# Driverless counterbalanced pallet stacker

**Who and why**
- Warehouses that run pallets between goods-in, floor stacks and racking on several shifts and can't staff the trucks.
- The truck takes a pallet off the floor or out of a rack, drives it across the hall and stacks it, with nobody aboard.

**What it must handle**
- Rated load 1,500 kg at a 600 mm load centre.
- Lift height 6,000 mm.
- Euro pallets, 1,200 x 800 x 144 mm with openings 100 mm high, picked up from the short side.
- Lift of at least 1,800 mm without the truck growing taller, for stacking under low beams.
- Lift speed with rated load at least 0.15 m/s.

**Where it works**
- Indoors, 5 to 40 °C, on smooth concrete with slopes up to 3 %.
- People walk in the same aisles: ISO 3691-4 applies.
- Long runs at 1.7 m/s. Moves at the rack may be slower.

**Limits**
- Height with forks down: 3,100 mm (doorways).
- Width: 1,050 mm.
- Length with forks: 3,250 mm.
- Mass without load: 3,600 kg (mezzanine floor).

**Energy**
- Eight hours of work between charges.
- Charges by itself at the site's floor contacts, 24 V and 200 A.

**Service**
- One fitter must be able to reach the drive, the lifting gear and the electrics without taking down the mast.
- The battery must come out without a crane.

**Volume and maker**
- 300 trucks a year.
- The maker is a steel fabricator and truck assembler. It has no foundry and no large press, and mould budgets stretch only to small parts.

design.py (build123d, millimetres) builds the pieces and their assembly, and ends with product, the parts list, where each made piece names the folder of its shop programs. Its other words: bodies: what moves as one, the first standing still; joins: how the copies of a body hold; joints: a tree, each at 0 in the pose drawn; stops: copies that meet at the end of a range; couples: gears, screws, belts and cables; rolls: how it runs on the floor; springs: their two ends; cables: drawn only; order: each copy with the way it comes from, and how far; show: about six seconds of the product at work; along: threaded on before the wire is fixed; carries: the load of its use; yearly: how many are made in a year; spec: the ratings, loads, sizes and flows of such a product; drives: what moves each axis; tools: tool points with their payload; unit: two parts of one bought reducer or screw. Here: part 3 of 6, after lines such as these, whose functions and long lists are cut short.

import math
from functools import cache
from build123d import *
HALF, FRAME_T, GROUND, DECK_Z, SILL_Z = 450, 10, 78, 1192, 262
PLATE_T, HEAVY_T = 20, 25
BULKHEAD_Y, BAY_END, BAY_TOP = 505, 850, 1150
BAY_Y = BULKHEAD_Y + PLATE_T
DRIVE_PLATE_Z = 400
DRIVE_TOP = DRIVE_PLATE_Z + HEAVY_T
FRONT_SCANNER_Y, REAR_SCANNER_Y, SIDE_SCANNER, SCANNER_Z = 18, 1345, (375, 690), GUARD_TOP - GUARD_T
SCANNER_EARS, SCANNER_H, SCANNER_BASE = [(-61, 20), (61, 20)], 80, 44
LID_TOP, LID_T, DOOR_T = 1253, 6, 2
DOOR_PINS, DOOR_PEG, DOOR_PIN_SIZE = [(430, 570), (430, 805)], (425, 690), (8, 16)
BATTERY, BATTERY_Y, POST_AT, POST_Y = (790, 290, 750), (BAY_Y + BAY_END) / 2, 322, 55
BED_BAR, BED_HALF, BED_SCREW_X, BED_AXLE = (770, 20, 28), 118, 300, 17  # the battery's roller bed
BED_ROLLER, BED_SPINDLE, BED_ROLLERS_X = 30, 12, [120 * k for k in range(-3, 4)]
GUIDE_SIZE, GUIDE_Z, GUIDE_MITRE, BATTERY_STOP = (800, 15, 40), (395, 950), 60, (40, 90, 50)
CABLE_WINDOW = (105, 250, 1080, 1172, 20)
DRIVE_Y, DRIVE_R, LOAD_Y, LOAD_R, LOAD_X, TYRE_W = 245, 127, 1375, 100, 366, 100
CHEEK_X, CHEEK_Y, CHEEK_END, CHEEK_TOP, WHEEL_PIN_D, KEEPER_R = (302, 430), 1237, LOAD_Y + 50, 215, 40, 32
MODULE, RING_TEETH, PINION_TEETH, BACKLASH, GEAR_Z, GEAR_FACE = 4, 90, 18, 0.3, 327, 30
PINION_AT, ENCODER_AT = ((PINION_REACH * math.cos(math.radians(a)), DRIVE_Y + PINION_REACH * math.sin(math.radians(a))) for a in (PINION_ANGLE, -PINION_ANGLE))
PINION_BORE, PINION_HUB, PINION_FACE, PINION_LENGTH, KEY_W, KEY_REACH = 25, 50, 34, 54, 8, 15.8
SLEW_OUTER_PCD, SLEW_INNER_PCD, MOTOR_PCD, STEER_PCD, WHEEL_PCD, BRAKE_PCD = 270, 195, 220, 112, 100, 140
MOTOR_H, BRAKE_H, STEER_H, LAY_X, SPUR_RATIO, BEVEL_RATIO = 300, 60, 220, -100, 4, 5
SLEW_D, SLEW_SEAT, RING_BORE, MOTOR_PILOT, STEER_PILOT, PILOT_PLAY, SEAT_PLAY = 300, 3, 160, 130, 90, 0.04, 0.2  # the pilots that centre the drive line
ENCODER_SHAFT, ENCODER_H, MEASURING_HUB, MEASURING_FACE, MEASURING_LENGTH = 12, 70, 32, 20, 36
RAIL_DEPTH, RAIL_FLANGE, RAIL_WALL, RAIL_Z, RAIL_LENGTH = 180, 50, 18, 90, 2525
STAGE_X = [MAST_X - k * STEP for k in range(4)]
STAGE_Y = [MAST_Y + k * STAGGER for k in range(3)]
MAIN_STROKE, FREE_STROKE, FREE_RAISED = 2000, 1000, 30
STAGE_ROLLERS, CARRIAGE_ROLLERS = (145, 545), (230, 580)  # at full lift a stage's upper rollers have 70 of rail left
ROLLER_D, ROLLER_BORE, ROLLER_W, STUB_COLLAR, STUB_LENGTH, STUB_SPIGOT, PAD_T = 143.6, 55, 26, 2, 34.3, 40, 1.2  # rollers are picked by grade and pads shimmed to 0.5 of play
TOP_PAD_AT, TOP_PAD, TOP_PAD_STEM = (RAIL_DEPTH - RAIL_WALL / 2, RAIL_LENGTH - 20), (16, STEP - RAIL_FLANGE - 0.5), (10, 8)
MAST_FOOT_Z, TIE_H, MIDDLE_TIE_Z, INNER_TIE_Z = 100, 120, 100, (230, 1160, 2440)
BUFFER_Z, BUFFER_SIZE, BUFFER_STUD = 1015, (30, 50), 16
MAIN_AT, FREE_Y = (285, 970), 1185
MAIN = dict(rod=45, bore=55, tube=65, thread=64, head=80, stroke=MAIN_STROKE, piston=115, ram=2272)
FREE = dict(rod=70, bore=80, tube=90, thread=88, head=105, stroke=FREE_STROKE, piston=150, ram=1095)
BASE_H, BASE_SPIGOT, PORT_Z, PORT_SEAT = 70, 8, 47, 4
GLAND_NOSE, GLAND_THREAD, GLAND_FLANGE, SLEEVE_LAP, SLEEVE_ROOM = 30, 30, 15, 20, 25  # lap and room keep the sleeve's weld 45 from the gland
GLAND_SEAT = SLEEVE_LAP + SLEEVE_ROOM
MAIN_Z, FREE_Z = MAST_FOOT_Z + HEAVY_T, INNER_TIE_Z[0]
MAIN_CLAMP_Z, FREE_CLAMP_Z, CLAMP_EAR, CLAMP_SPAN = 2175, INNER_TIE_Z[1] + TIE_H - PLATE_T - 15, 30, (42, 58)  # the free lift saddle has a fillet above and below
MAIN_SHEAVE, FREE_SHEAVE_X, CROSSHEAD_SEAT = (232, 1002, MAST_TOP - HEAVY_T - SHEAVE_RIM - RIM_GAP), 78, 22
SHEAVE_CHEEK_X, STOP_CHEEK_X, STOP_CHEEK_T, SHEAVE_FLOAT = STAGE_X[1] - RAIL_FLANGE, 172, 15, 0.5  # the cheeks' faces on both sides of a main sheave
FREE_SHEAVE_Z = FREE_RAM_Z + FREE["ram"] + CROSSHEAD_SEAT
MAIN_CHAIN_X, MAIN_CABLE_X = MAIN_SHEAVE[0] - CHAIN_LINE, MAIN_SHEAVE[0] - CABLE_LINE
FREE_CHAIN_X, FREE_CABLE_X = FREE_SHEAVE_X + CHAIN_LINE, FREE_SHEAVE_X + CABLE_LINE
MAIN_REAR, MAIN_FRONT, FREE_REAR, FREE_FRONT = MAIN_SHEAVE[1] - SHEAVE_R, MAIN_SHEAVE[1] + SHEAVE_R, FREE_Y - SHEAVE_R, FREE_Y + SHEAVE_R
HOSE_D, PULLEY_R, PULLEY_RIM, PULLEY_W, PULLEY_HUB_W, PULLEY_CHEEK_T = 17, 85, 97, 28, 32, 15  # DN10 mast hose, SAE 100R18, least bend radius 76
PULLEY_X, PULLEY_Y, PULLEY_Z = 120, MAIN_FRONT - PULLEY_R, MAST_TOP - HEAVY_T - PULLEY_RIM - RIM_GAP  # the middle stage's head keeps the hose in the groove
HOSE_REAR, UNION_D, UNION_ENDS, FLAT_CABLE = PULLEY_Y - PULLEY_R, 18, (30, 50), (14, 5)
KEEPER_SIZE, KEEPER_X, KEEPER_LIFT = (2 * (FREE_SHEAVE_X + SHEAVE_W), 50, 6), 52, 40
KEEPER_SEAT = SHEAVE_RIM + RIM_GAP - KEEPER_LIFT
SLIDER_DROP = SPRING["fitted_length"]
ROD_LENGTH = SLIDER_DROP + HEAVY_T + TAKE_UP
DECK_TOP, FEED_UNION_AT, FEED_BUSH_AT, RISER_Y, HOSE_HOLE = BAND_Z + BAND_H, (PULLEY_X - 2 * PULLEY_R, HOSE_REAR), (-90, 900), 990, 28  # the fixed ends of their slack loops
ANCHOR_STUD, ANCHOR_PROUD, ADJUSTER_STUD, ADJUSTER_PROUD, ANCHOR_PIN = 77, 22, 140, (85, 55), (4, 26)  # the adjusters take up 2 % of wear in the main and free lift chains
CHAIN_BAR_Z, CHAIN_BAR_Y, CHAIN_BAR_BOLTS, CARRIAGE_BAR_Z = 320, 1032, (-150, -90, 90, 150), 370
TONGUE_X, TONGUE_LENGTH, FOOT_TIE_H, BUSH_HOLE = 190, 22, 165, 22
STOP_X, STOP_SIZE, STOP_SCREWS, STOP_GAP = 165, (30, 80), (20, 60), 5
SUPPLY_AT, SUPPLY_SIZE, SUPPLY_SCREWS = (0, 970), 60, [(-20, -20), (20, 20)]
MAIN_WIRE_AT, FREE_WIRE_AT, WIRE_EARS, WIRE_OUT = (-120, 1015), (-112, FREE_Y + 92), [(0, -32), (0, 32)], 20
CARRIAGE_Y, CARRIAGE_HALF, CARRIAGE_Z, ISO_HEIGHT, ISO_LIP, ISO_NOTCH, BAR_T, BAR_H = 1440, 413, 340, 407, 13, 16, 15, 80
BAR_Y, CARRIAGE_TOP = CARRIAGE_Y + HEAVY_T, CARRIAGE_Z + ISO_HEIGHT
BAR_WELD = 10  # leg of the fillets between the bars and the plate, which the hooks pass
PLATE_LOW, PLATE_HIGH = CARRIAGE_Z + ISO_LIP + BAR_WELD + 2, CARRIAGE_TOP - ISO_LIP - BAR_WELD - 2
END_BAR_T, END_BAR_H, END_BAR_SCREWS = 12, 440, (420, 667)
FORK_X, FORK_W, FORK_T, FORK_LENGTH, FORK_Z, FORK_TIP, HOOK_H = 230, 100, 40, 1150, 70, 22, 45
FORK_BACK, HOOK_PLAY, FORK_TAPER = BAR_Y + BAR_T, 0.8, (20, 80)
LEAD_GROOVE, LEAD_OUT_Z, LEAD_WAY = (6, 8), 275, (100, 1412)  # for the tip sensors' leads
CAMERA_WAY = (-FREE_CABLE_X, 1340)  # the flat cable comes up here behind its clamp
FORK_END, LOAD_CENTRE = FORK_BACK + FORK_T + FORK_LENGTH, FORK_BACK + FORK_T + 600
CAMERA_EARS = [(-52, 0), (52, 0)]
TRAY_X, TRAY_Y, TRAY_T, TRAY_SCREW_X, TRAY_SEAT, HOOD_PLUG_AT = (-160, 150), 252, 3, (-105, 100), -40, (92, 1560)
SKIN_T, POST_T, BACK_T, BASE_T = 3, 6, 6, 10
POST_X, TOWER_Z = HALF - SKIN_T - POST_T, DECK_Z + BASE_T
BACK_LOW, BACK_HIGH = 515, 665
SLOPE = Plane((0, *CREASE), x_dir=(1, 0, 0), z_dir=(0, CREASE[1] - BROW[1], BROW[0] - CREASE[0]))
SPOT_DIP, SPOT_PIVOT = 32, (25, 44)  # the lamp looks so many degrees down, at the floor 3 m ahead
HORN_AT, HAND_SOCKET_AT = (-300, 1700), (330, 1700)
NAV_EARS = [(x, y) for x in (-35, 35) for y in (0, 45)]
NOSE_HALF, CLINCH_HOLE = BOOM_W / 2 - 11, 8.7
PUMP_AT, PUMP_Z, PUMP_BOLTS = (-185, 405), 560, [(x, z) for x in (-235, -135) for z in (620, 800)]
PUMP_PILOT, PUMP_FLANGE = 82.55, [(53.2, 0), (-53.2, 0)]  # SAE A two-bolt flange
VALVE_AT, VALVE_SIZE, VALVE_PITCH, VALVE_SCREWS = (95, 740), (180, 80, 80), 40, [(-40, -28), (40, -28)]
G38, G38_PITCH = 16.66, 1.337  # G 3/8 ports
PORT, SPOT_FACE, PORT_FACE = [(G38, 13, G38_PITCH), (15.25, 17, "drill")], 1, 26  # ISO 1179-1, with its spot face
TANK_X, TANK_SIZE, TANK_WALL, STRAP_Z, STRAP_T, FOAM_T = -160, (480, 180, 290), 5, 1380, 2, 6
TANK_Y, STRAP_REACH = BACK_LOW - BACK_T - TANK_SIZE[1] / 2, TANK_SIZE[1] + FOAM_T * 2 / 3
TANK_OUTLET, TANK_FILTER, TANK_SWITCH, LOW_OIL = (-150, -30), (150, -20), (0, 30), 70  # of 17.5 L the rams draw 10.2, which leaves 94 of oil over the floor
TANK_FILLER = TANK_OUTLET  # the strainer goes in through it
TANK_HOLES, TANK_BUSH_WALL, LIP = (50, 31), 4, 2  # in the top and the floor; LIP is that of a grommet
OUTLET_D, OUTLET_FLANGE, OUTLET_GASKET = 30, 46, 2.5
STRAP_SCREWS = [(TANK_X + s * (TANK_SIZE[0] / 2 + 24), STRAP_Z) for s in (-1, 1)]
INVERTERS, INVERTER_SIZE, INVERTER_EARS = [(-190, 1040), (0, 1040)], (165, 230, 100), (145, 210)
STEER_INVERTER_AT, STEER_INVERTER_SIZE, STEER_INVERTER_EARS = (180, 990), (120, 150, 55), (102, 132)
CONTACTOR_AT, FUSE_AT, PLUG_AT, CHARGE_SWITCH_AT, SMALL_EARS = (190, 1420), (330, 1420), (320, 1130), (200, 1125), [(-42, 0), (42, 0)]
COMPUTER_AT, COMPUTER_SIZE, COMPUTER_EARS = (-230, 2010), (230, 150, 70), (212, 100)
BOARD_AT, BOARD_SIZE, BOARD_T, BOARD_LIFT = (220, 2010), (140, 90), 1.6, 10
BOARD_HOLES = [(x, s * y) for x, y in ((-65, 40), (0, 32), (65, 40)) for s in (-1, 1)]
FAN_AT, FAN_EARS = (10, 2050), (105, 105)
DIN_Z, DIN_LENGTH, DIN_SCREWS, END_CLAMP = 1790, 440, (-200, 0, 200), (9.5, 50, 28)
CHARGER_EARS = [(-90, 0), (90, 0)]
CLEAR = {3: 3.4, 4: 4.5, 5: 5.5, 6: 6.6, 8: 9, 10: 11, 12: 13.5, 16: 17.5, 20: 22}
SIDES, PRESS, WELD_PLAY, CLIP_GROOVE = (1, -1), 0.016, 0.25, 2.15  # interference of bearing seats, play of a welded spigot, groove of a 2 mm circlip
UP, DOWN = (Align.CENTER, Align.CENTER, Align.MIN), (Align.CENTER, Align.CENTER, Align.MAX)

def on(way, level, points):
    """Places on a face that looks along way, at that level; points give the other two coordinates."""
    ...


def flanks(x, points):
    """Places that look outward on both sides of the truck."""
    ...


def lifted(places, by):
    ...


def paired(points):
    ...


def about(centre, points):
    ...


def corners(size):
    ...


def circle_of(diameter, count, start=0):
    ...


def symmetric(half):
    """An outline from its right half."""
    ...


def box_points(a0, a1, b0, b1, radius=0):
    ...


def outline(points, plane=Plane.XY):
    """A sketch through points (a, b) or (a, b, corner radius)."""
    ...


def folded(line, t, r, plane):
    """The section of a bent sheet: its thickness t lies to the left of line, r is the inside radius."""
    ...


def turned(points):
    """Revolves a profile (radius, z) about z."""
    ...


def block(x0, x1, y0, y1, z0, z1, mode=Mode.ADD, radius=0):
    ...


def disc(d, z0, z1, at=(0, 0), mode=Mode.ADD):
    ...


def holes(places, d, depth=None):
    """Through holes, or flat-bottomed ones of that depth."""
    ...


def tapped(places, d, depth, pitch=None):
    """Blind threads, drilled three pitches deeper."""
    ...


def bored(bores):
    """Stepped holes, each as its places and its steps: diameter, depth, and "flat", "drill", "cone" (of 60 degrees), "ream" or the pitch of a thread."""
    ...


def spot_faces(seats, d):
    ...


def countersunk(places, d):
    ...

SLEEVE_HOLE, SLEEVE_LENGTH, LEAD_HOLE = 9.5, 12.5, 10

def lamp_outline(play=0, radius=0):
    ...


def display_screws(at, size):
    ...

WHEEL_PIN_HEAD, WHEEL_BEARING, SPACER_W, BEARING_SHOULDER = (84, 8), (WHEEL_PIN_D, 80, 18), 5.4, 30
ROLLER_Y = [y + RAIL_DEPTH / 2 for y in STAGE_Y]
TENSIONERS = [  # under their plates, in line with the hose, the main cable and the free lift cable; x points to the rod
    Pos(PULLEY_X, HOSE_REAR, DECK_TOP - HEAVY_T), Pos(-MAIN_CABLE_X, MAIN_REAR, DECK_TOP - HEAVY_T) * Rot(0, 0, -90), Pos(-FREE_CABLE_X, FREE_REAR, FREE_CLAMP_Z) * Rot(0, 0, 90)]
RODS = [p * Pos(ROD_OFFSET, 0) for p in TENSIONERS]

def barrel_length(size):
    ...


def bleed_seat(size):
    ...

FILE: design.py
# ---------------------------------------------------------------- carriage and forks
def make_roller_plate():
    rear, low, high = ROLLER_Y[2] - 50, CARRIAGE_ROLLERS[0] - 50, PLATE_HIGH - BAR_WELD
    tip, lug = STAGE_Y[2] + 6, INNER_TIE_Z[2] - STOP_GAP - 2 * (FREE_STROKE - FREE_RAISED)
    edge = [
        (rear, low, 30), (1270, low, 40), (CARRIAGE_Y, PLATE_LOW), (CARRIAGE_Y, high), (1340, high, 40), (rear, CARRIAGE_ROLLERS[1] + 50, 30),
        (rear, lug, 5), (tip, lug, 3), (tip, lug - 40, 10), (rear, lug - 85, 10)]
    with BuildPart() as plate:
        extrude(outline(edge, Plane.YZ), HEAVY_T / 2, both=True)
        extrude(outline(box_points(1250, 1375, 450, 620, 40), Plane.YZ), HEAVY_T, both=True, mode=Mode.SUBTRACT)
        holes(on("+x", 0, [(ROLLER_Y[2], z) for z in CARRIAGE_ROLLERS]), STUB_SPIGOT)
    return plate.part


PALLET_CAMERA_AT = (0, 1385)


def make_carriage_bar():
    x, rear = STAGE_X[3] - HEAVY_T, FREE_FRONT - 22
    with BuildPart() as bar:
        extrude(outline(symmetric([(x, CARRIAGE_Y), (x, rear), (74, rear, 4), (74, FREE_Y + 70, 10)])), PLATE_T)
        holes(on("+z", 0, paired([(FREE_CHAIN_X, FREE_FRONT)])), CLEAR[16])
        holes(on("+z", 0, about(PALLET_CAMERA_AT, CAMERA_EARS)), 4)
        holes(on("+z", 0, [*paired([LEAD_WAY]), CAMERA_WAY, (-FREE_CABLE_X, FREE_FRONT)]), BUSH_HOLE)
        tapped(on("-z", 0, about(FREE_WIRE_AT, [(WIRE_OUT, 0)])), 4, 10)  # for the draw wire's end
    return bar.part


def make_carriage_plate():
    with BuildPart() as plate:
        extrude(outline(box_points(-CARRIAGE_HALF, CARRIAGE_HALF, PLATE_LOW, PLATE_HIGH), Plane.XZ), -HEAVY_T)
        extrude(outline(box_points(-125, 125, CARRIAGE_Z + BAR_H + 10, CARRIAGE_TOP - BAR_H - 10, 25), Plane.XZ), -HEAVY_T, mode=Mode.SUBTRACT)
        tapped(flanks(CARRIAGE_HALF, [(HEAVY_T / 2, z) for z in END_BAR_SCREWS]), 8, 18)
    return plate.part


def make_fork_bar(upper):
    """The upper bar is notched for the lock pins; the lower one has the gap through which a fork is hung on."""
    with BuildPart() as bar:
        with BuildSketch(Plane.XZ):
            Rectangle(2 * CARRIAGE_HALF, BAR_H, align=(Align.CENTER, Align.MIN))
            if upper:
                with Locations(*paired([(x, BAR_H) for x in (FORK_X - 100, FORK_X, FORK_X + 100)])):
                    Rectangle(ISO_NOTCH, 24, mode=Mode.SUBTRACT)
            else:
                Rectangle(FORK_W + 10, 2 * ISO_LIP, mode=Mode.SUBTRACT)
        extrude(amount=-BAR_T)
    return bar.part


def make_end_bar():
    middle = CARRIAGE_Z + ISO_HEIGHT / 2
    with BuildPart() as bar:
        extrude(outline(box_points(0, HEAVY_T + BAR_T, -END_BAR_H / 2, END_BAR_H / 2, 3), Plane.YZ), END_BAR_T)
        countersunk(on("+x", END_BAR_T, [(HEAVY_T / 2, z - middle) for z in END_BAR_SCREWS]), 8)
    return bar.part


TIP_Z, TIP_POCKET, TIP_SCREW_Y, LOCK_Y = FORK_Z + FORK_T - FORK_TIP / 2, 68, FORK_END - 30, BAR_Y + (BAR_T - HOOK_PLAY) / 2
FORK_KNEE = FORK_END - 500
LEAD_LINE = [(FORK_END - TIP_POCKET, TIP_Z), (FORK_END - 110, TIP_Z), (FORK_END - 150, FORK_Z + 18), (FORK_KNEE, FORK_Z + 5), (FORK_BACK + 5, FORK_Z + 5, 30)]


def make_fork():
    """A forged sensor fork: the tip sensor's lead is potted in a groove along the underside and up the back."""
    back, face, blade, top, low = FORK_BACK, FORK_BACK + FORK_T, FORK_Z + FORK_T, CARRIAGE_TOP, CARRIAGE_Z - HOOK_PLAY
    finger, heel, (cut, taper), (wide, deep) = BAR_Y - HOOK_PLAY, BAR_Y - 18, FORK_TAPER, LEAD_GROOVE
    edge = [
        (back, FORK_Z, 35), (FORK_KNEE, FORK_Z), (FORK_END, blade - FORK_TIP, 4), (FORK_END, blade, 4), (face, blade, 20), (face, top + HOOK_H, 15),
        (heel, top + HOOK_H, 10), (heel, top - 11), (finger, top - 11), (finger, top), (back, top),
        (back, low), (finger, low), (finger, low + 11), (heel, low + 11), (heel, low - 30, 8), (back, low - 50, 10)]
    groove = [(y, z + 3) for y, z in LEAD_LINE[:-1]] + [(back + deep, FORK_Z + deep, 27), (back + deep, LEAD_OUT_Z), (back, LEAD_OUT_Z), (back, FORK_Z), (LEAD_LINE[0][0], FORK_Z)]
    with BuildPart() as fork:
        extrude(outline(edge, Plane.YZ), FORK_W / 2, both=True)
        extrude(outline(symmetric([(FORK_W / 2, heel), (FORK_W / 2, FORK_END - taper, 100), (FORK_W / 2 - cut, FORK_END, 15)])), top + HOOK_H, mode=Mode.INTERSECT)
        holes(on("+x", 0, [(y, z) for y in (finger, back) for z in (low, top)]), 8)  # reliefs in the hooks' corners
        holes(on("+z", top + HOOK_H, [(0, LOCK_Y)]), 20, 26)
        holes(on("+z", top + HOOK_H, [(0, LOCK_Y)]), 17.5, HOOK_H + 1)
        holes(on("+y", FORK_END, [(0, TIP_Z)]), 12, TIP_POCKET + 4)  # pocket for the tip sensor
        extrude(outline(groove, Plane.YZ), wide / 2, both=True, mode=Mode.SUBTRACT)
        holes(on("+z", blade, [(0, TIP_SCREW_Y)]), 4, FORK_TIP / 2)  # for the sensor's set screw
    return fork.part


# ---------------------------------------------------------------- oil tank and blocks
def tank_body(inset=0):
    with BuildPart() as body:
        with Locations((0, 0, TANK_SIZE[2] / 2)):
            Box(*(v - 2 * inset for v in TANK_SIZE))
        fillet(body.edges(), 25 - inset)
    return body.part


def make_oil_tank():
    with BuildPart() as tank:
        add(tank_body())
        add(tank_body(TANK_WALL), mode=Mode.SUBTRACT)
        holes(on("+z", TANK_SIZE[2], [TANK_FILTER, TANK_FILLER, TANK_SWITCH]), TANK_HOLES[0], 2 * TANK_WALL)
        holes(on("-z", 0, [TANK_OUTLET]), TANK_HOLES[1], 2 * TANK_WALL)
    return tank.part

def make_tank_strap():
    x, y = TANK_SIZE[0] / 2 + 2, -STRAP_REACH
    with BuildPart() as strap:
        extrude(folded(symmetric([(-x, y), (-x, 0), (-x - 36, 0)][::-1])[::-1], STRAP_T, 2, Plane.XY), 20, both=True)
        holes(on("-y", 0, [(a - TANK_X, 0) for a, _ in STRAP_SCREWS]), CLEAR[6])
    return strap.part


VALVE_W, VALVE_H, VALVE_DEPTH = VALVE_SIZE
SIDE_LEVEL, NOSE_LEVEL = VALVE_DEPTH - 25, VALVE_DEPTH - 56
# The pump feeds the noses of the relief, lowering and holding valves through the check valve at P. The sides of the first two drain to T1.
# The cylinders (A) stand on the sides of the holding and emergency valves, so that oil comes down only through the holding and
# lowering valves in series, or by hand through the emergency valve, whose nose drains to T2.
RELIEF_X, LOWERING_X, HOLDING_X, EMERGENCY_X = VALVE_XS = [(k - 1.5) * VALVE_PITCH for k in range(4)]
PORT_X, PORT_Y = VALVE_W / 2 - SPOT_FACE, VALVE_H / 2 - SPOT_FACE
CAVITIES = on("+z", VALVE_DEPTH - SPOT_FACE, [(x, 0) for x in VALVE_XS])
MOUTH_RING, NOSE_RING, NOSE_RING_Z, NOSE_END = (20, 2), (9.6, 1.5), 41, 46
CAVITY = [(24.8, 0.8 * MOUTH_RING[1], "flat"), (20, 15, 1.5), (18.5, 32, "drill"), (16, 32, "cone"), (12, NOSE_END + 2, "ream"), (11.8, 61, "drill")]
PORT_P, PORT_T1 = on("-x", -PORT_X, [(0, NOSE_LEVEL), (0, SIDE_LEVEL)])
PORT_A = on("+x", PORT_X, [(0, SIDE_LEVEL)])[0]
PORT_T2, SENSOR_PORT = on("+y", PORT_Y, [(EMERGENCY_X, NOSE_LEVEL), (HOLDING_X, SIDE_LEVEL)])
VALVE_BORES = [
    spot_faces(CAVITIES, 33), (CAVITIES, CAVITY), spot_faces([PORT_P, PORT_T1, PORT_A, PORT_T2, SENSOR_PORT], PORT_FACE),
    ([PORT_P], [*PORT, (10, PORT_X + HOLDING_X - 1, "drill")]), ([PORT_T1], [*PORT, (10, PORT_X + LOWERING_X, "drill")]), ([PORT_A], [*PORT, (10, PORT_X - HOLDING_X, "drill")]),
    ([PORT_T2, SENSOR_PORT], [*PORT, (6, PORT_Y - 2, "drill")]), (on("+z", VALVE_DEPTH, VALVE_SCREWS), [(CLEAR[8], VALVE_DEPTH + 0.2, "drill")])]


def make_valve_block():
    with BuildPart() as valve:
        Box(*VALVE_SIZE, align=UP)
        bored(VALVE_BORES)
    return valve.part


SUPPLY_PORT_Z, SUPPLY_SEAT = 25, SUPPLY_SIZE / 2 - SPOT_FACE
SUPPLY_PORTS = flanks(SUPPLY_SEAT, [(0, SUPPLY_PORT_Z)]) + on("-y", -SUPPLY_SEAT, [(0, SUPPLY_PORT_Z)]) + on("+z", SUPPLY_SIZE - SPOT_FACE, [(0, 0)])
SUPPLY_BORES = [
    spot_faces(SUPPLY_PORTS, PORT_FACE), (SUPPLY_PORTS[:1], [*PORT, (12, SUPPLY_SIZE - 18, "drill")]), (SUPPLY_PORTS[1:2], PORT), (SUPPLY_PORTS[2:3], [*PORT, (10, SUPPLY_SEAT - 2, "drill")]),
    (SUPPLY_PORTS[3:], [*PORT, (10, SUPPLY_SIZE - SUPPLY_PORT_Z - 4, "drill")]), (on("+z", SUPPLY_SIZE, SUPPLY_SCREWS), [(CLEAR[6], SUPPLY_SIZE + 0.2, "drill")])]


def make_supply_block():
    with BuildPart() as supply:
        Box(SUPPLY_SIZE, SUPPLY_SIZE, SUPPLY_SIZE, align=UP)
        bored(SUPPLY_BORES)
    return supply.part


def make_output_board():
    with BuildPart() as board:
        Box(*BOARD_SIZE, BOARD_T, align=UP)
        holes(on("+z", 0, BOARD_HOLES), 3.2)
    return board.part


# ---------------------------------------------------------------- bought: fasteners and bearings
HEX_FLATS = {4: 7, 16: 24, 18: 24, 20: 30, 22: 27, 30: 41}
HEADS = {  # diameter (across flats on a hexagon) and height
    "ISO4762": {3: (5.5, 3), 4: (7, 4), 5: (8.5, 5), 6: (10, 6), 8: (13, 8), 10: (16, 10), 12: (18, 12)},
    "ISO4017": {12: (18, 7.5), 20: (30, 12.5)},
    "ISO7380": {4: (7.6, 2.2), 5: (9.5, 2.75), 6: (10.5, 3.3)},
    "ISO10642": {8: (17.9, 4.96), 10: (22.4, 6.2), 12: (26.9, 7.44)},
}


def hexagon(flats, z0, z1, mode=Mode.ADD):
    with BuildSketch(Plane.XY.offset(z0)) as sketch:
        RegularPolygon(flats / 2, 6, major_radius=False)
    extrude(sketch.sketch, z1 - z0, mode=mode)


@cache
def make_screw(name):
    standard, size = name.split()
    d, length = (int(v) for v in size.lstrip("M").split("x"))
    with BuildPart() as screw:
        disc(d, -length, 0)
        if standard in HEADS:
            across, high = HEADS[standard][d]
            if standard == "ISO4017":
                hexagon(across, 0, high)
            elif standard == "ISO10642":
                turned([(0, 0), (across / 2, 0), (d / 2, -high), (0, -high)])
                hexagon(0.65 * d, -0.35 * d, 0, Mode.SUBTRACT)
            else:
                crown = 0.45 * across if standard == "ISO4762" else 0.25 * across
                turned([(0, 0), (across / 2, 0), (across / 2, high * (0.9 if standard == "ISO4762" else 0.3)), (crown, high), (0, high)])
                hexagon(0.8 * d if standard == "ISO4762" else 0.4 * d + 0.5, high * 0.45, high, Mode.SUBTRACT)
    return screw.part


def make_nut(d, high):
    with BuildPart() as nut:
        hexagon(HEX_FLATS[d], 0, high)
        disc(d, 0, high, mode=Mode.SUBTRACT)
    return nut.part


def make_clinch_nut():
    with BuildPart() as nut:
        turned([(3, -0.9), (CLINCH_HOLE / 2, -0.9), (CLINCH_HOLE / 2, 0), (5.5, 0), (5.5, 4), (3, 4)])
    return nut.part


def make_screw_sleeve():
    with BuildPart() as sleeve:
        turned([(3.3, 0), (4.5, 0), (4.5, SLEEVE_LENGTH - 1), (7.5, SLEEVE_LENGTH - 1), (7.5, SLEEVE_LENGTH), (3.3, SLEEVE_LENGTH)])
    return sleeve.part


def make_foam_strip():
    """Drawn free: the strap squeezes it by a third."""
    with BuildPart() as strip:
        Box(400, FOAM_T, 38, align=(Align.CENTER, Align.MIN, Align.CENTER))
    return strip.part


def make_pin(d, length):
    with BuildPart() as pin:
        disc(d, 0, length)
    return pin.part


def make_ring(inside, outside, width):
    with BuildPart() as ring:
        disc(outside, 0, width)
        disc(inside, 0, width, mode=Mode.SUBTRACT)
    return ring.part


def make_race(size, outer):
    """One ring of a sealed bearing (bore, outside, width)."""
    bore, outside, width = size
    split_at = bore + 0.42 * (outside - bore)
    with BuildPart() as race:
        if outer:
            turned([(split_at / 2 + 0.05, 0), (outside / 2 - 1, 0), (outside / 2, 1), (outside / 2, width - 1), (outside / 2 - 1, width), (split_at / 2 + 0.05, width)])
        else:
            turned(box_points(bore / 2, split_at / 2, 0, width))
    return race.part


def make_circlip(groove, outside, thick):
    with BuildPart() as clip:
        disc(outside, 0, thick)
        disc(groove, 0, thick, mode=Mode.SUBTRACT)
        block(0, outside, -2, 2, 0, thick, Mode.SUBTRACT)
    return clip.part


def make_o_ring(bore, cord):
    with BuildPart() as ring:
        Torus((bore + cord) / 2, cord / 2)
    return ring.part


ANCHOR_PIN_Z, CLEVIS_H = 8, 40


def make_chain_anchor(length):
    """The origin lies under the clevis. A pin through the stud's end keeps the nuts on."""
    with BuildPart() as anchor:
        disc(16, -length, 0)
        extrude(outline([(-11, 0), (11, 0), (11, CLEVIS_H, 9), (-11, CLEVIS_H, 9)], Plane.YZ), 12, both=True)
        for x in (-5, 5):
            block(x - 2.6, x + 2.6, -11, 11, CLEVIS_H / 2, CLEVIS_H, Mode.SUBTRACT)
        with Locations((0, 0, CLEVIS_H - 10)):
            Cylinder(3, 28, rotation=(0, 90, 0))
        holes(on("+x", 0, [(0, ANCHOR_PIN_Z - length)]), ANCHOR_PIN[0])
    return anchor.part


def make_spring_pin(d, length):
    """Drawn as it sits in its hole."""
    with BuildPart() as pin:
        disc(d + 0.04, -length / 2, length / 2)
        disc(0.6 * d, -length / 2, length / 2, mode=Mode.SUBTRACT)
    return pin.part


def make_lock_pin():
    with BuildPart() as pin:
        turned([(0, -HOOK_H - 10), (7.65, -HOOK_H - 10), (7.65, -22), (10, -22), (10, 0), (8, 0), (8, 26), (16, 36), (16, 54, 5), (0, 54)])
        hexagon(22, 0, 8)
    return pin.part


def make_buffer():
    r, high = BUFFER_SIZE[0] / 2, BUFFER_SIZE[1]
    with BuildPart() as buffer:
        turned([(0, -BUFFER_STUD), (4, -BUFFER_STUD), (4, 0), (r, 0), (r - 3, high, 8), (0, high)])
    return buffer.part


def make_levelling_foot():
    with BuildPart() as foot:
        turned([(0, 0), (52, 0), (52, 12, 3), (20, 24), (20, 40), (10, 40), (10, 113), (0, 113)])
    return foot.part


# ---------------------------------------------------------------- bought: wheel drive
SLEW_Z, HUB_X = GEAR_Z + GEAR_FACE, -5
SLEW_H = DRIVE_PLATE_Z + SLEW_SEAT - SLEW_Z


def pilot(d, length):
    """The profile of a pilot that stands on z = 0 and points down, from its tip."""
    r = (d - PILOT_PLAY) / 2
    return [(r - 1, -length), (r, 1 - length), (r, 0)]


def make_slewing_ring(outer):
    with BuildPart() as ring:
        if outer:
            r = (SLEW_D - SEAT_PLAY) / 2
            turned([(115.1, 5), (r, 5), (r, SLEW_H - 0.8), (r - 0.8, SLEW_H), (115.1, SLEW_H), (115.1, 29.1), (123.2, 21), (115.1, 12.9)])
            holes(on("+z", SLEW_H, circle_of(SLEW_OUTER_PCD, 8, 22.5)), 10, 24)
        else:
            turned([(RING_BORE / 2, 0), (115, 0), (115, 13), (123, 21), (115, 29), (115, 38), (RING_BORE / 2, 38)])
            holes(on("+z", 38, circle_of(SLEW_INNER_PCD, 6, 30)), 18, 11)
            holes(on("+z", 38, circle_of(SLEW_INNER_PCD, 6, 30)), CLEAR[10])
    return ring.part


def along_axle(d, x0, x1, mode=Mode.ADD):
    with Locations(on("+x", x0, [(0, DRIVE_R)])[0]):
        Cylinder(d / 2, x1 - x0, align=UP, mode=mode)


def make_gearbox():
    with BuildPart() as case:
        disc(225, 262, GEAR_Z)
        disc(190, 262, GEAR_Z - 5, (LAY_X, 0))
        turned([(0, SLEW_Z + 10), *((r, GEAR_Z - z) for r, z in pilot(RING_BORE, GEAR_FACE + 10)), (0, GEAR_Z)])  # centres the ring gear and the slewing bearing
        block(-150, -56, -60, 60, DRIVE_R, 262)
        along_axle(180, -150, -56)
        along_axle(90, -56, -24)
        disc(166, 276.9, 303.1, (LAY_X, 0), Mode.SUBTRACT)
        disc(44.1, 274.9, SLEW_Z + 10, mode=Mode.SUBTRACT)
        disc(62.1, 309.95, 322.05, mode=Mode.SUBTRACT)
        disc(30.1, 200, 277, (LAY_X, 0), Mode.SUBTRACT)
        along_axle(166, -125, -67.9, Mode.SUBTRACT)
        along_axle(60.1, -140.1, -24, Mode.SUBTRACT)
        holes(on("+z", GEAR_Z, circle_of(SLEW_INNER_PCD, 6, 30)), 10, 18)
    return case.part


def make_gearbox_input():
    """Spur pinion, drawn at its pitch circle, with the keyed sleeve for the motor."""
    with BuildPart() as pinion:
        turned([(0, 275), (19.9, 275), (19.9, 306), (22, 306), (22, 310), (31, 310), (31, 322), (22, 322), (22, 340), (13, 340), (12.05, 339), (12.05, 310), (0, 310)])
        block(10.05, 13, -8, 8, 310, 338)
    return pinion.part


def make_lay_shaft():
    with BuildPart() as shaft:
        turned([(0, 182), (10.5, 182), (15, 204), (15, 277), (79.8, 277), (79.8, 303), (0, 303)])
    return shaft.part


def make_wheel_hub():
    with BuildPart() as hub:
        turned([(0, -140), (30, -140), (30, -89), (55, -89), (80, -84), (80, -68), (30, -68), (30, -22), (65, -22), (65, HUB_X), (30, HUB_X), (30, 8), (0, 8)])
        holes(on("+z", 0, circle_of(WHEEL_PCD, 5)), 12, 22)
    return hub.part


def make_drive_wheel():
    w = TYRE_W / 2
    with BuildPart() as wheel:
        turned([(30.1, HUB_X), (88, HUB_X, 6), (88, -w), (DRIVE_R, -w, 8), (DRIVE_R, w, 8), (88, w), (88, 10, 6), (30.1, 10)])
        holes(on("+z", 0, circle_of(WHEEL_PCD, 5)), CLEAR[12])
    return wheel.part


def make_load_wheel():
    w, seat = TYRE_W / 2, (WHEEL_BEARING[1] - PRESS) / 2
    with BuildPart() as wheel:
        turned([(seat, -w), (LOAD_R, -w, 8), (LOAD_R, w, 8), (seat, w), (seat, BEARING_SHOULDER), (35, BEARING_SHOULDER), (35, -BEARING_SHOULDER), (seat, -BEARING_SHOULDER)])
    return wheel.part


def make_traction_motor():
    with BuildPart() as motor:
        turned([(31, -8), *pilot(MOTOR_PILOT, 8), (122, 0), (122, 15), (98, 15), (98, MOTOR_H, 5), (31, MOTOR_H), (31, MOTOR_H - 20), (88, MOTOR_H - 20), (88, 20), (31, 20)])
        block(-45, 45, -135, -90, 200, 270, radius=6)
        holes(on("+z", 15, circle_of(MOTOR_PCD, 4, 45)), CLEAR[10], 15)
        holes(on("+z", MOTOR_H, circle_of(BRAKE_PCD, 3, 90)), 6, 15)
    return motor.part


def make_traction_rotor():
    with BuildPart() as rotor:
        turned([(0, -114), (12, -114), (12, -84), (15, -84), (15, 60), (55, 60), (55, 240), (15, 240), (15, MOTOR_H + BRAKE_H + 15), (0, MOTOR_H + BRAKE_H + 15)])
        block(10, 13, -8, 8, -114, -84, Mode.SUBTRACT)
    return rotor.part


def make_brake():
    with BuildPart() as brake:
        turned([(15.1, 0), (80, 0), (80, 8), (76, 8), (76, 18), (80, 18), (80, BRAKE_H, 3), (15.1, BRAKE_H)])
        holes(on("+z", 0, circle_of(BRAKE_PCD, 3, 90)), CLEAR[6])
        holes(on("+z", BRAKE_H, paired([(38, 0)])), 4, 10)
        block(76, 90, -8, 8, 25, 45)  # hand release, for towing
        disc(8, 45, 150, (85, 0))
        with Locations((85, 0, 158)):
            Sphere(12)
    return brake.part


def make_encoder():
    with BuildPart() as encoder:
        disc(60, 0, 32)
        block(-45, 45, -8, 8, 0, 3, radius=4)
        disc(30.2, 0, 18, mode=Mode.SUBTRACT)
        holes(on("+z", 0, paired([(38, 0)])), CLEAR[4])
    return encoder.part


def make_steering_motor():
    with BuildPart() as motor:
        turned([(17.55, -10), *pilot(STEER_PILOT, 10), (66, 0), (66, 12), (47, 12), (47, 95), (43, 95), (43, 102), (47, 102), (47, STEER_H, 4), (0, STEER_H), (0, 40), (17.55, 40)])
        holes(on("+z", 0, circle_of(STEER_PCD, 4)), CLEAR[8])
    return motor.part


PINION_Z, MEASURING_Z, SHAFT_END = GEAR_Z - 2, GEAR_Z + (GEAR_FACE - MEASURING_FACE) / 2, 0.5


def make_steering_shaft():
    with BuildPart() as shaft:
        disc(PINION_BORE - 0.02, SHAFT_END, PINION_LENGTH)
        disc(35, PINION_LENGTH, DRIVE_TOP - PINION_Z + 39.9)
        block(0, 15.5, 0.02 - KEY_W / 2, KEY_W / 2 - 0.02, 5, PINION_LENGTH - 5)
        holes(on("-z", SHAFT_END, [(0, 0)]), 10, 22)
    return shaft.part


def make_angle_encoder():
    with BuildPart() as encoder:
        turned([(10.05, -10), *pilot(STEER_PILOT, 10), (66, 0), (66, 12), (32, 12), (32, ENCODER_H, 3), (0, ENCODER_H), (0, 20), (10.05, 20)])
        holes(on("+z", 0, circle_of(STEER_PCD, 4)), CLEAR[8])
    return encoder.part


def make_encoder_shaft():
    with BuildPart() as shaft:
        disc(ENCODER_SHAFT - 0.03, 0, MEASURING_LENGTH)
        disc(20, MEASURING_LENGTH, DRIVE_TOP - MEASURING_Z + 19.9)
        holes(on("+x", 0, [(0, (MEASURING_FACE + MEASURING_LENGTH) / 2)]), 4)
    return shaft.part


# ---------------------------------------------------------------- bought: hydraulics
def make_pump_motor():
    reach = BULKHEAD_Y - PUMP_AT[1]
    with BuildPart() as motor:
        turned([(0, 15), (PUMP_PILOT / 2 + 0.03, 15), (PUMP_PILOT / 2 + 0.03, 0), (85, 0), (85, 300, 8), (0, 300)])
        block(-68, 68, reach - 22, reach, 30, 270)
        block(-40, 40, 60, reach, 30, 270)
        block(-40, 40, -120, -70, 210, 280, radius=6)
        holes(on("+y", reach, about((-PUMP_AT[0], -PUMP_Z), PUMP_BOLTS)), 10, 20)
        holes(on("-z", 0, PUMP_FLANGE), 10, 22)
    return motor.part


def make_gear_pump():
    with BuildPart() as pump:
        block(-42, 42, -48, 48, -95, 0, radius=20)
        block(-66, 66, -22, 22, -15, 0, radius=14)
        disc(PUMP_PILOT, 0, 6)
        for place, d, high in zip(on("-y", -48, [(0, -55)]) + on("+x", 42, [(0, -55)]), (28, 22), (8, 2)):
            with Locations(place):
                Cylinder(d / 2, high, align=UP)
        holes(on("+z", 0, PUMP_FLANGE), CLEAR[10])
    return pump.part


def make_cartridge(head):
    """A valve with a solenoid "coil", a setting "screw" or a hand "knob"."""
    root, near, far = NOSE_RING[0] / 2, 1.05 - NOSE_RING_Z, -1.05 - NOSE_RING_Z
    with BuildPart() as valve:
        turned([(0, -NOSE_END), (5.45, -NOSE_END), (5.95, 0.5 - NOSE_END), (5.95, far), (root, far), (root, near), (5.95, near), (5.95, -29), (7, -29), (7, -13), (10, -13), (10, 0), (0, 0)])
        hexagon(27, 0, 10)
        for d, low, high in {"coil": [(36, 10, 62), (18, 62, 72)], "screw": [(16, 10, 40)], "knob": [(12, 10, 30), (30, 30, 44)]}[head]:
            disc(d, low, high)
    return valve.part


def make_fitting():
    """Straight stud fitting, G 3/8 to 24 degree cone, with its union nut."""
    with BuildPart() as fitting:
        disc(G38, -11, 14)
        hexagon(22, 0, 8)
        hexagon(22, 14, 28)
        disc(10, -11, 28, mode=Mode.SUBTRACT)
    return fitting.part


def make_bulkhead_union():
    """Takes a hose or a pipe at each end."""
    above, below = UNION_ENDS
    with BuildPart() as union:
        disc(UNION_D, -below, 16)
        hexagon(24, 0, 8)
        hexagon(22, 16, above)
        disc(10, -below, above, mode=Mode.SUBTRACT)
    return union.part


PULLEY_HUB_D = 42


def make_hose_pulley():
    w, root = PULLEY_W / 2, PULLEY_R - HOSE_D / 2
    with BuildPart() as pulley:
        turned([(PULLEY_HUB_D / 2 + 0.05, -w), (PULLEY_RIM, -w), (PULLEY_RIM, -10), (root, -9.2, 8.6), (root, 9.2, 8.6), (PULLEY_RIM, 10), (PULLEY_RIM, w), (PULLEY_HUB_D / 2 + 0.05, w)])
    return pulley.part


def make_pulley_hub():
    r, w, web = PULLEY_HUB_D / 2, PULLEY_HUB_W / 2, PULLEY_W / 2 + 0.1
    with BuildPart() as hub:
        turned([(6, -w), (r + 3, -w), (r + 3, -web), (r, -web), (r, web), (r + 3, web), (r + 3, w), (6, w)])
    return hub.part


def make_tank_plug(hole, inside, head, bore=0):
    """Return filter or filler-breather. Its neck squeezes the tank's rubber bush by a fifth, and its barb catches behind it."""
    neck, barb = hole / 2 - 0.8 * TANK_BUSH_WALL, -TANK_WALL - LIP - 1
    with BuildPart() as plug:
        turned([(bore / 2, -inside), (neck - 1, -inside), (neck - 1, barb - 8), (neck + 0.8, barb), (neck, barb), (neck, LIP), (head[0] / 2, LIP), (head[0] / 2, head[1], 3), (bore / 2, head[1])])
    return plug.part


SWITCH_HEAD = (56, 28)


def make_level_switch():
    """A float on a stem; it stops the pump while the strainer is still covered."""
    trip = TANK_WALL + LOW_OIL - TANK_SIZE[2]
    with BuildPart() as switch:
        add(make_tank_plug(TANK_HOLES[0], 25, SWITCH_HEAD))
        disc(8, trip - 20, -25)
        disc(28, trip - 14, trip + 14)
    return switch.part


OUTLET_SEAT, OUTLET_TAIL, INTAKE_H = -TANK_WALL - 0.8 * OUTLET_GASKET, 36, 24


def make_suction_strainer():
    """Its flange squeezes a gasket on the tank's floor by a fifth, and a nut holds it from outside."""
    r, flange, sill = OUTLET_D / 2, OUTLET_FLANGE / 2, OUTLET_SEAT - 4
    roof = sill - INTAKE_H
    with BuildPart() as strainer:
        turned([
            (0, roof - 3), (flange, roof - 3), (flange, OUTLET_SEAT), (r, OUTLET_SEAT), (r, 12), (11, 12), (11, OUTLET_TAIL), (9.5, OUTLET_TAIL),
            (9.5, sill), (flange - 2, sill), (flange - 2, roof), (0, roof)])
        with Locations((0, 0, roof)), PolarLocations(flange - 2, 4):
            Box(12, 24, INTAKE_H, align=UP, mode=Mode.SUBTRACT)
    return strainer.part


def make_grommet(bore, hole, wall, slot=0):
    """A rubber ring with a lip on each side of the wall, and a slot of that length if it is for a flat cable; its origin lies on the wall's near face."""
    r, lip = hole / 2, hole / 2 + 1.5
    with BuildPart() as grommet:
        turned([(bore / 2, LIP), (lip, LIP), (lip, 0), (r, 0), (r, -wall), (lip, -wall), (r - 1, -wall - LIP), (bore / 2, -wall - LIP)])
        if slot:
            block(-slot / 2, slot / 2, -bore / 2 - 0.05, bore / 2 + 0.05, -wall - LIP, LIP, Mode.SUBTRACT, 2)
    return grommet.part


def make_edge_trim():
    x0, x1, z0, z1, r = CABLE_WINDOW
    section = lambda grow, y: outline(box_points(x0 - grow, x1 + grow, z0 - grow, z1 + grow, r + grow), Plane.XZ.offset(-y))
    with BuildPart() as trim:
        for grow, y, long, mode in ((1.5, -LIP, LIP, Mode.ADD), (0, 0, PLATE_T, Mode.ADD), (1.5, PLATE_T, LIP, Mode.ADD), (-3, -LIP, PLATE_T + 2 * LIP, Mode.SUBTRACT)):
            extrude(section(grow, y), -long, mode=mode)
    return trim.part


def make_load_sensor():
    with BuildPart() as sensor:
        disc(G38, -11, 0)
        hexagon(22, 0, 10)
        disc(20, 10, 45)
    return sensor.part


# ---------------------------------------------------------------- bought: electrics
def make_flanged(size, body, ears, screw, foot):
    """A unit on a mounting plate: the plate's size, the housing's, its screws and the plate's thickness."""
    with BuildPart() as unit:
        block(-size[0] / 2, size[0] / 2, -size[1] / 2, size[1] / 2, 0, foot, radius=4)
        block(-body[0] / 2, body[0] / 2, -body[1] / 2, body[1] / 2, 0, body[2], radius=5)
        holes(on("+z", 0, ears), CLEAR[screw])
    return unit.part


def inverter_studs(size):
    """B+, B-, U, V and W."""
    w, h, _high = size
    return [(-w / 5, h / 4), (w / 5, h / 4), (-w / 4, -h / 4), (0, -h / 4), (w / 4, -h / 4)]


def make_inverter(size, ears):
    w, h, high = size
    with BuildPart() as unit:
        add(make_flanged(size, (w - 6, h - 42, high - 20), corners(ears), 6, 12))
        for spot in inverter_studs(size):
            disc(w / 9, 0, high, spot)
        block(-20, 20, -9, 9, 0, high - 6)  # keyed signal socket
    return unit.part


def make_switchgear(body):
    with BuildPart() as unit:
        add(make_flanged((100, 30), body, SMALL_EARS, 6, 4))
        for s in SIDES:
            disc(16, 0, body[2] + 10, (0, s * (body[1] / 2 - 14)))
    return unit.part


BED_ENDS = on("+z", BED_HALF, [(0, 0)]) + on("-z", -BED_HALF, [(0, 0)])


def make_battery_roller():
    with BuildPart() as roller:
        disc(BED_ROLLER, 3 - BED_HALF, BED_HALF - 3)
        disc(BED_SPINDLE, -BED_HALF, BED_HALF)
        tapped(BED_ENDS, 8, 18)
    return roller.part


def make_battery():
    w, d, high = BATTERY
    with BuildPart() as battery:
        block(-w / 2, w / 2, -d / 2, d / 2, 0, high - 24, radius=6)
        block(6 - w / 2, w / 2 - 6, 6 - d / 2, d / 2 - 6, 0, high - 20, radius=6)
        for y, gland in ((-POST_Y, 28), (0, 16), (POST_Y, 28)):
            disc(gland, 0, high, (POST_AT, y))
        extrude(outline(box_points(-w / 2 - 36, w / 2 + 36, 95, 145, 20), Plane.XZ), 5, both=True)  # a pulling eye at each end
        holes(on("+y", 0, paired([(w / 2 + 16, 120)])), 20)
    return battery.part


def make_charging_collector():
    with BuildPart() as unit:
        add(make_flanged((60, 204), (120, 150, 170), [(b, a) for a, b in CHARGER_EARS], 8, 6))
        for s in SIDES:
            block(s * 32 - 18, s * 32 + 18, -55, 55, 170, 205, radius=8)
    return unit.part


def make_din_rail():  # EN 60715, 35 x 7.5
    with BuildPart() as rail:
        extrude(outline(symmetric([(13.5, 0), (13.5, 6.5), (17.5, 6.5), (17.5, 7.5), (12.5, 7.5), (12.5, 1)]), Plane.YZ), DIN_LENGTH / 2, both=True)
        holes(on("+z", 0, [(x, 0) for x in DIN_SCREWS]), CLEAR[5])
    return rail.part


def make_din_unit(width, high, deep):
    with BuildPart() as unit:
        block(-width / 2, width / 2, -high / 2, high / 2, 2, deep)
        extrude(outline(symmetric([(19, 2), (16.9, 5.5), (16.9, 6.47), (17.53, 6.47), (17.53, 7.5)]), Plane.YZ), width, both=True, mode=Mode.SUBTRACT)
        for s in SIDES:
            block(3 - width / 2, width / 2 - 3, s * (high / 2 - 12) - 6, s * (high / 2 - 12) + 6, deep, deep + 8)
    return unit.part


def make_fan():
    with BuildPart() as fan:
        block(-60, 60, -60, 60, 0, 25, radius=6)
        disc(114, 0, 25, mode=Mode.SUBTRACT)
        disc(44, 0, 23)
        with Locations((0, 0, 12)), PolarLocations(39, 7):
            Box(38, 22, 1.5, rotation=(40, 0, 0))
        holes(on("+z", 0, corners(FAN_EARS)), CLEAR[4])
    return fan.part


def make_board_spacer():
    with BuildPart() as spacer:
        hexagon(5.5, 0, BOARD_LIFT)
        disc(3, -5, 0)
        holes(on("+z", BOARD_LIFT, [(0, 0)]), 3, 7)
    return spacer.part


SAFETY_EARS = [(x, -y) for x, y in SCANNER_EARS]


def make_safety_scanner():
    with BuildPart() as scanner:
        block(-53, 53, -45, 45, 0, SCANNER_BASE, radius=12)
        block(-70, 70, -32, -8, 0, 6, radius=5)
        turned([(0, SCANNER_BASE), (40, SCANNER_BASE), (35, SCANNER_H, 4), (0, SCANNER_H)])
        holes(on("+z", 0, SAFETY_EARS), CLEAR[5])
    return scanner.part


def make_camera():
    with BuildPart() as camera:
        add(make_flanged((116, 20), (90, 50, 40), CAMERA_EARS, 4, 3))
        for s in SIDES:
            disc(30, 0, 46, (s * 24, 0))
    return camera.part


def make_pallet_camera():
    with BuildPart() as camera:
        add(make_flanged((116, 20), (90, 60, 100), CAMERA_EARS, 4, 3))
        with Locations(*on("+y", 30, paired([(22, 75)]))):
            Cylinder(14, 6, align=UP)
    return camera.part


def make_wire_sensor():
    with BuildPart() as sensor:
        add(make_flanged((22, 78), (50, 50, 48), WIRE_EARS, 5, 4))
        disc(8, 0, 55, (WIRE_OUT, 0))
    return sensor.part


def make_boom_scanner():
    with BuildPart() as scanner:
        block(-30, 30, -30, 30, 0, 22, radius=5)
        turned([(0, 22), (28, 22), (25, 52, 3), (0, 52)])
        holes(on("-z", 0, paired([(10, 0)])), 4, 8)
    return scanner.part


NAV_BODY_H = 66


def make_nav_scanner():
    with BuildPart() as scanner:
        block(-53, 53, -55, 61, 0, NAV_BODY_H, radius=16)
        chamfer(scanner.edges().group_by(Axis.Z)[-1], 12)
        holes(on("-z", 0, NAV_EARS), 5, 10)
    return scanner.part


def make_nav_head():
    with BuildPart() as head:
        turned([(0, 0), (40, 0), (38, 66), (42, 66), (42, 76, 3), (0, 76)])
    return head.part


def make_beacon_base():
    with BuildPart() as base:
        turned([(0, -14), (5, -14), (5, 0), (48, 0), (48, 20, 3), (0, 20)])
    return base.part


def make_beacon_dome():
    with BuildPart() as dome:
        turned([(42, 0), (45, 0), (44, 78, 32), (0, 78), (0, 75), (41, 75, 29)])
    return dome.part


def make_antenna():
    with BuildPart() as antenna:
        turned([(0, -14), (5, -14), (5, 0), (11, 0), (11, 14), (7, 24), (4, 205, 3), (0, 205)])
        block(-35, 35, -32, 32, 0, 6, radius=6)
    return antenna.part


SPOT_AIM = Pos(0, *SPOT_PIVOT) * Rot(SPOT_DIP + math.degrees(math.asin(SLOPE.z_dir.Z)), 0, 0)


def make_floor_spot():
    """A lamp that is clamped in its swivel yoke."""
    y, z = SPOT_PIVOT
    with BuildPart() as spot:
        block(-38, 38, -9, 9, 0, 10)
        for x in (-38, 34):
            extrude(outline([(-9, 0), (9, 0), (y + 12, z, 8), (y, z + 16, 8), (-9, 14)], Plane.YZ.offset(x)), 4)
        with Locations(SPOT_AIM):
            Cylinder(6, 70, rotation=(0, 90, 0))
            Cylinder(32, 40)
        holes([SPOT_AIM * Pos(0, 0, 20)], 52, 3)
        holes(on("-z", 0, paired([(30, 0)])), 4, 9)
    return spot.part


def make_horn():
    with BuildPart() as horn:
        add(make_flanged((100, 30), (30, 30, 12), SMALL_EARS, 6, 4))
        turned([(0, 12), (32, 12), (32, 40, 8), (0, 40)])
    return horn.part


def make_side_lamp():
    with BuildPart() as lamp:
        block(-24, 24, -80, 80, 0, 34, radius=16)
        fillet(lamp.edges().group_by(Axis.Z)[-1], 12)
        holes(on("-z", 0, [(0, -55), (0, 55)]), 4, 9)
    return lamp.part


def make_headlamp():
    with BuildPart() as lamp:
        extrude(outline(lamp_outline(radius=4)), 6)
        chamfer(lamp.edges().group_by(Axis.Z)[-1], 1.5)
    return lamp.part


DISPLAY_T = 20


def make_display(size):
    with BuildPart() as display:
        block(-size[0] / 2, size[0] / 2, -size[1] / 2, size[1] / 2, 0, DISPLAY_T, radius=10)
        chamfer(display.edges().group_by(Axis.Z)[-1], 4)
        block(24 - size[0] / 2, size[0] / 2 - 24, 18 - size[1] / 2, size[1] / 2 - 18, DISPLAY_T - 3, DISPLAY_T, Mode.SUBTRACT)
        holes(on("-z", 0, display_screws(0, size)), 4, 9)
    return display.part


def make_screen(size):
    with BuildPart() as screen:
        Box(size[0] - 48, size[1] - 36, 2, align=UP)
    return screen.part


def make_button(kind="lit"):
    """22 mm panel unit: a lit button, the key switch, a capped socket or a stop button."""
    top = {"lit": [(14.5, 7), (12, 7), (11, 11)], "socket": [(14.5, 20)], "key": [(14.5, 7), (10, 14)], "stop": [(14.5, 8), (10, 8), (10, 18), (20, 18), (20, 26), (12, 33)]}[kind]
    with BuildPart() as button:
        turned([(0, -45), (10, -45), (10, -16), (11, -16), (11, 0), (14.5, 0), *top, (0, top[-1][1])])
        if kind == "key":
            block(-1.2, 1.2, -11, 11, 14, 34)
    return button.part


# ---------------------------------------------------------------- where the copies stand
def within(places, points, level=0, flip=False):
    """Places on the units that stand at places, in each unit's own coordinates."""
    return [p * q for p in places for q in on("-z" if flip else "+z", level, points)]


def across(x, y=0, z=0):
    return [Pos(s * x, y, z) for s in SIDES]


DRIVE, MOTOR, STEERING = Pos(0, DRIVE_Y), Pos(0, DRIVE_Y, DRIVE_TOP), Pos(*PINION_AT, DRIVE_TOP)
AXLE, PINION, MEASURING = on("+x", 0, [(DRIVE_Y, DRIVE_R)])[0], Pos(*PINION_AT, PINION_Z), Pos(*ENCODER_AT, MEASURING_Z)
ANGLE_ENCODER = Pos(*ENCODER_AT, DRIVE_TOP)
BED_BARS = [Pos(0, BATTERY_Y, SILL_Z) * Rot(0, 0, turn) * Pos(0, BED_HALF) for turn in (0, 180)]
BED_AXLES = on("+y", BATTERY_Y, [(x, SILL_Z + BED_AXLE) for x in BED_ROLLERS_X])
BATTERY_GUIDES = [Pos(0, y, z) * Rot(0, 0, turn) for y, turn in ((BAY_Y, 0), (BAY_END, 180)) for z in GUIDE_Z]
DOOR_PIN_PLACES = [Pos(s * x, y, z + DOOR_T) * Rot(180, 0, 0) for s in SIDES for spots, z in ((DOOR_PINS, SILL_Z), ([DOOR_PEG], LID_TOP)) for x, y in spots]
LOAD_AXLES, WHEEL_PINS = flanks(LOAD_X, [(LOAD_Y, LOAD_R)]), flanks(CHEEK_X[0] - PLATE_T / 2, [(LOAD_Y, LOAD_R)])
WHEEL_BEARINGS = [p * Pos(0, 0, z) for p in LOAD_AXLES for z in (-BEARING_SHOULDER - WHEEL_BEARING[2], BEARING_SHOULDER)]
WHEEL_SPACERS = [p * Pos(0, 0, z) for p in LOAD_AXLES for z in (-BEARING_SHOULDER - WHEEL_BEARING[2] - SPACER_W, BEARING_SHOULDER + WHEEL_BEARING[2])]
SHELVES = [Pos(s * SIDE_SCANNER[0], SIDE_SCANNER[1], SCANNER_Z) * Rot(0, 0, s * 90) for s in SIDES]
SCANNERS = [p * Rot(180, 0, 0) for p in (Pos(0, FRONT_SCANNER_Y, SCANNER_Z), *SHELVES, Pos(0, REAR_SCANNER_Y, SCANNER_Z) * Rot(0, 0, 180))]
CHARGER = on("-z", SILL_Z - PLATE_T, [(200, BATTERY_Y)])[0]
PUMP, VALVE, TANK = Pos(*PUMP_AT, PUMP_Z), on("-y", BULKHEAD_Y, [VALVE_AT])[0], Pos(TANK_X, TANK_Y, TOWER_Z)
TANK_TOPS, TANK_FLOOR = within([TANK], [TANK_FILTER, TANK_FILLER, TANK_SWITCH], TANK_SIZE[2]), within([TANK], [TANK_OUTLET], flip=True)[0]

STUBS = [p for k, heights in enumerate((STAGE_ROLLERS, STAGE_ROLLERS, CARRIAGE_ROLLERS)) for p in flanks(STAGE_X[k + 1], [(ROLLER_Y[k], z) for z in heights])]
ROLLERS = lifted(STUBS, STUB_COLLAR)

TOP_PADS = [p * Rot(0, 180, 0) for k in (0, 1) for p in flanks(STAGE_X[k] - RAIL_FLANGE, about((STAGE_Y[k], RAIL_Z), [TOP_PAD_AT]))]
PULLEY = on("+x", PULLEY_X, [(PULLEY_Y, PULLEY_Z)])[0]
SLIDERS, SPRING_SEATS, ROD_ENDS = lifted(TENSIONERS, -SLIDER_DROP), lifted(RODS, -SLIDER_DROP), within(RODS, [(0, 0)], -ROD_LENGTH, flip=True)
UNIONS = [SLIDERS[0], Pos(PULLEY_X, MAIN_FRONT, CHAIN_BAR_Z + HEAVY_T), Pos(*FEED_UNION_AT, DECK_TOP)]
KEEPER_SEATS = across(KEEPER_X, FREE_Y, FREE_SHEAVE_Z + KEEPER_SEAT)
SHEAVES = [p * Rot(0, 180, 0) for p in flanks(MAIN_SHEAVE[0], [MAIN_SHEAVE[1:]])] + flanks(FREE_SHEAVE_X, [(FREE_Y, FREE_SHEAVE_Z)])
SHEAVE_PINS = lifted(SHEAVES[:2], MAIN_SHEAVE[0] - SHEAVE_CHEEK_X - PLATE_T)
CROSSHEAD = on("+x", 0, [(FREE_Y, FREE_SHEAVE_Z)])[0]
MAIN_BASES = [Pos(s * MAIN_AT[0], MAIN_AT[1], MAIN_Z) * Rot(0, 0, 90 + s * 90) for s in SIDES]
FREE_BASES = [Pos(0, FREE_Y, FREE_Z) * Rot(0, 0, -90)]
MAIN_GLANDS, FREE_GLANDS = (lifted(bases, BASE_H + barrel_length(size) + SLEEVE_ROOM) for bases, size in ((MAIN_BASES, MAIN), (FREE_BASES, FREE)))
MAIN_SLEEVES, FREE_SLEEVES = lifted(MAIN_GLANDS, -GLAND_SEAT), [p * Rot(0, 0, 180) for p in lifted(FREE_GLANDS, -GLAND_SEAT)]
BLEEDS = [p * bleed_seat(size) for sleeves, size in ((MAIN_SLEEVES, MAIN), (FREE_SLEEVES, FREE)) for p in sleeves]
MAIN_PISTONS, FREE_PISTONS = lifted(MAIN_BASES, BASE_H + BASE_SPIGOT), lifted(FREE_BASES, BASE_H + BASE_SPIGOT + FREE_RAISED)
MAIN_CLAMPS, FREE_CLAMP = across(*MAIN_AT, MAIN_CLAMP_Z), Pos(0, FREE_Y, FREE_CLAMP_Z) * Rot(0, 0, 180)
MAIN_SADDLES = [MAIN_CLAMPS[0], MAIN_CLAMPS[1] * Pos(0, 0, PLATE_T) * Rot(0, 180, 0)]
SUPPLY = Pos(*SUPPLY_AT, MAIN_Z)
CARTRIDGES, CHECK_VALVE = [VALVE * p for p in CAVITIES], VALVE * PORT_P
FITTINGS = [VALVE * p for p in (PORT_T1, PORT_A, PORT_T2)] + [SUPPLY * p for p in SUPPLY_PORTS] + [p * on("+x", size["tube"] / 2 - PORT_SEAT, [(0, PORT_Z)])[0] for bases, size in ((MAIN_BASES, MAIN), (FREE_BASES, FREE)) for p in bases]
ANCHOR_SEATS = [  # x, y, top and thickness of the plate, the stud above it and its length: outer stage, inner stage's chain bar, its saddle, carriage
    (MAIN_CHAIN_X, MAIN_REAR, DECK_TOP, HEAVY_T, ADJUSTER_PROUD[0], ADJUSTER_STUD), (MAIN_CHAIN_X, MAIN_FRONT, CHAIN_BAR_Z + HEAVY_T, HEAVY_T, ANCHOR_PROUD, ANCHOR_STUD),
    (FREE_CHAIN_X, FREE_REAR, FREE_CLAMP_Z + PLATE_T, PLATE_T, ADJUSTER_PROUD[1], ADJUSTER_STUD), (FREE_CHAIN_X, FREE_FRONT, CARRIAGE_BAR_Z + PLATE_T, PLATE_T, ANCHOR_PROUD, ANCHOR_STUD)]
ANCHORS = [p for x, y, z, _t, proud, _length in ANCHOR_SEATS for p in across(x, y, z + proud)]
ANCHOR_NUTS = [p * Rot(turn, 0, 30) for turn in (0, 180) for x, y, z, t, _proud, _length in ANCHOR_SEATS for p in across(x, y, z - t if turn else z)]
ANCHOR_PINS = [p * Rot(0, 180, 0) for x, y, z, _t, proud, length in ANCHOR_SEATS for p in flanks(x, [(y, z + proud - length + ANCHOR_PIN_Z)])]
WIRE_SENSORS = [Pos(*MAIN_WIRE_AT, MAIN_Z) * Rot(0, 0, -90), Pos(*FREE_WIRE_AT, FREE_Z)]
PALLET_CAMERA = Pos(*PALLET_CAMERA_AT, CARRIAGE_BAR_Z + PLATE_T)
END_BARS = [Pos(s * CARRIAGE_HALF, CARRIAGE_Y, CARRIAGE_Z + ISO_HEIGHT / 2) * Rot(0, 90 - s * 90, 0) for s in SIDES]

LOW_WALL, HIGH_WALL = BACK_LOW - BACK_T, BACK_HIGH - BACK_T
MOTOR_INVERTERS, STEER_INVERTER = on("-y", BULKHEAD_Y, INVERTERS), on("-y", BULKHEAD_Y, [STEER_INVERTER_AT])[0]
CONTACTOR, FUSE = on("-y", LOW_WALL, [CONTACTOR_AT, FUSE_AT])
PLUG, CHARGE_SWITCH = on("+y", BAY_Y, [PLUG_AT])[0], on("-y", BAY_END, [CHARGE_SWITCH_AT])[0]
COMPUTER, BOARD, FAN, DIN = on("-y", HIGH_WALL, [COMPUTER_AT, BOARD_AT, FAN_AT, (0, DIN_Z)])
HORN, HAND_SOCKET = on("+y", BACK_HIGH, [HORN_AT, HAND_SOCKET_AT])
HOOD_PLUG = on("-y", TRAY_Y - TRAY_T, [HOOD_PLUG_AT])[0] * Rot(0, 0, 90)
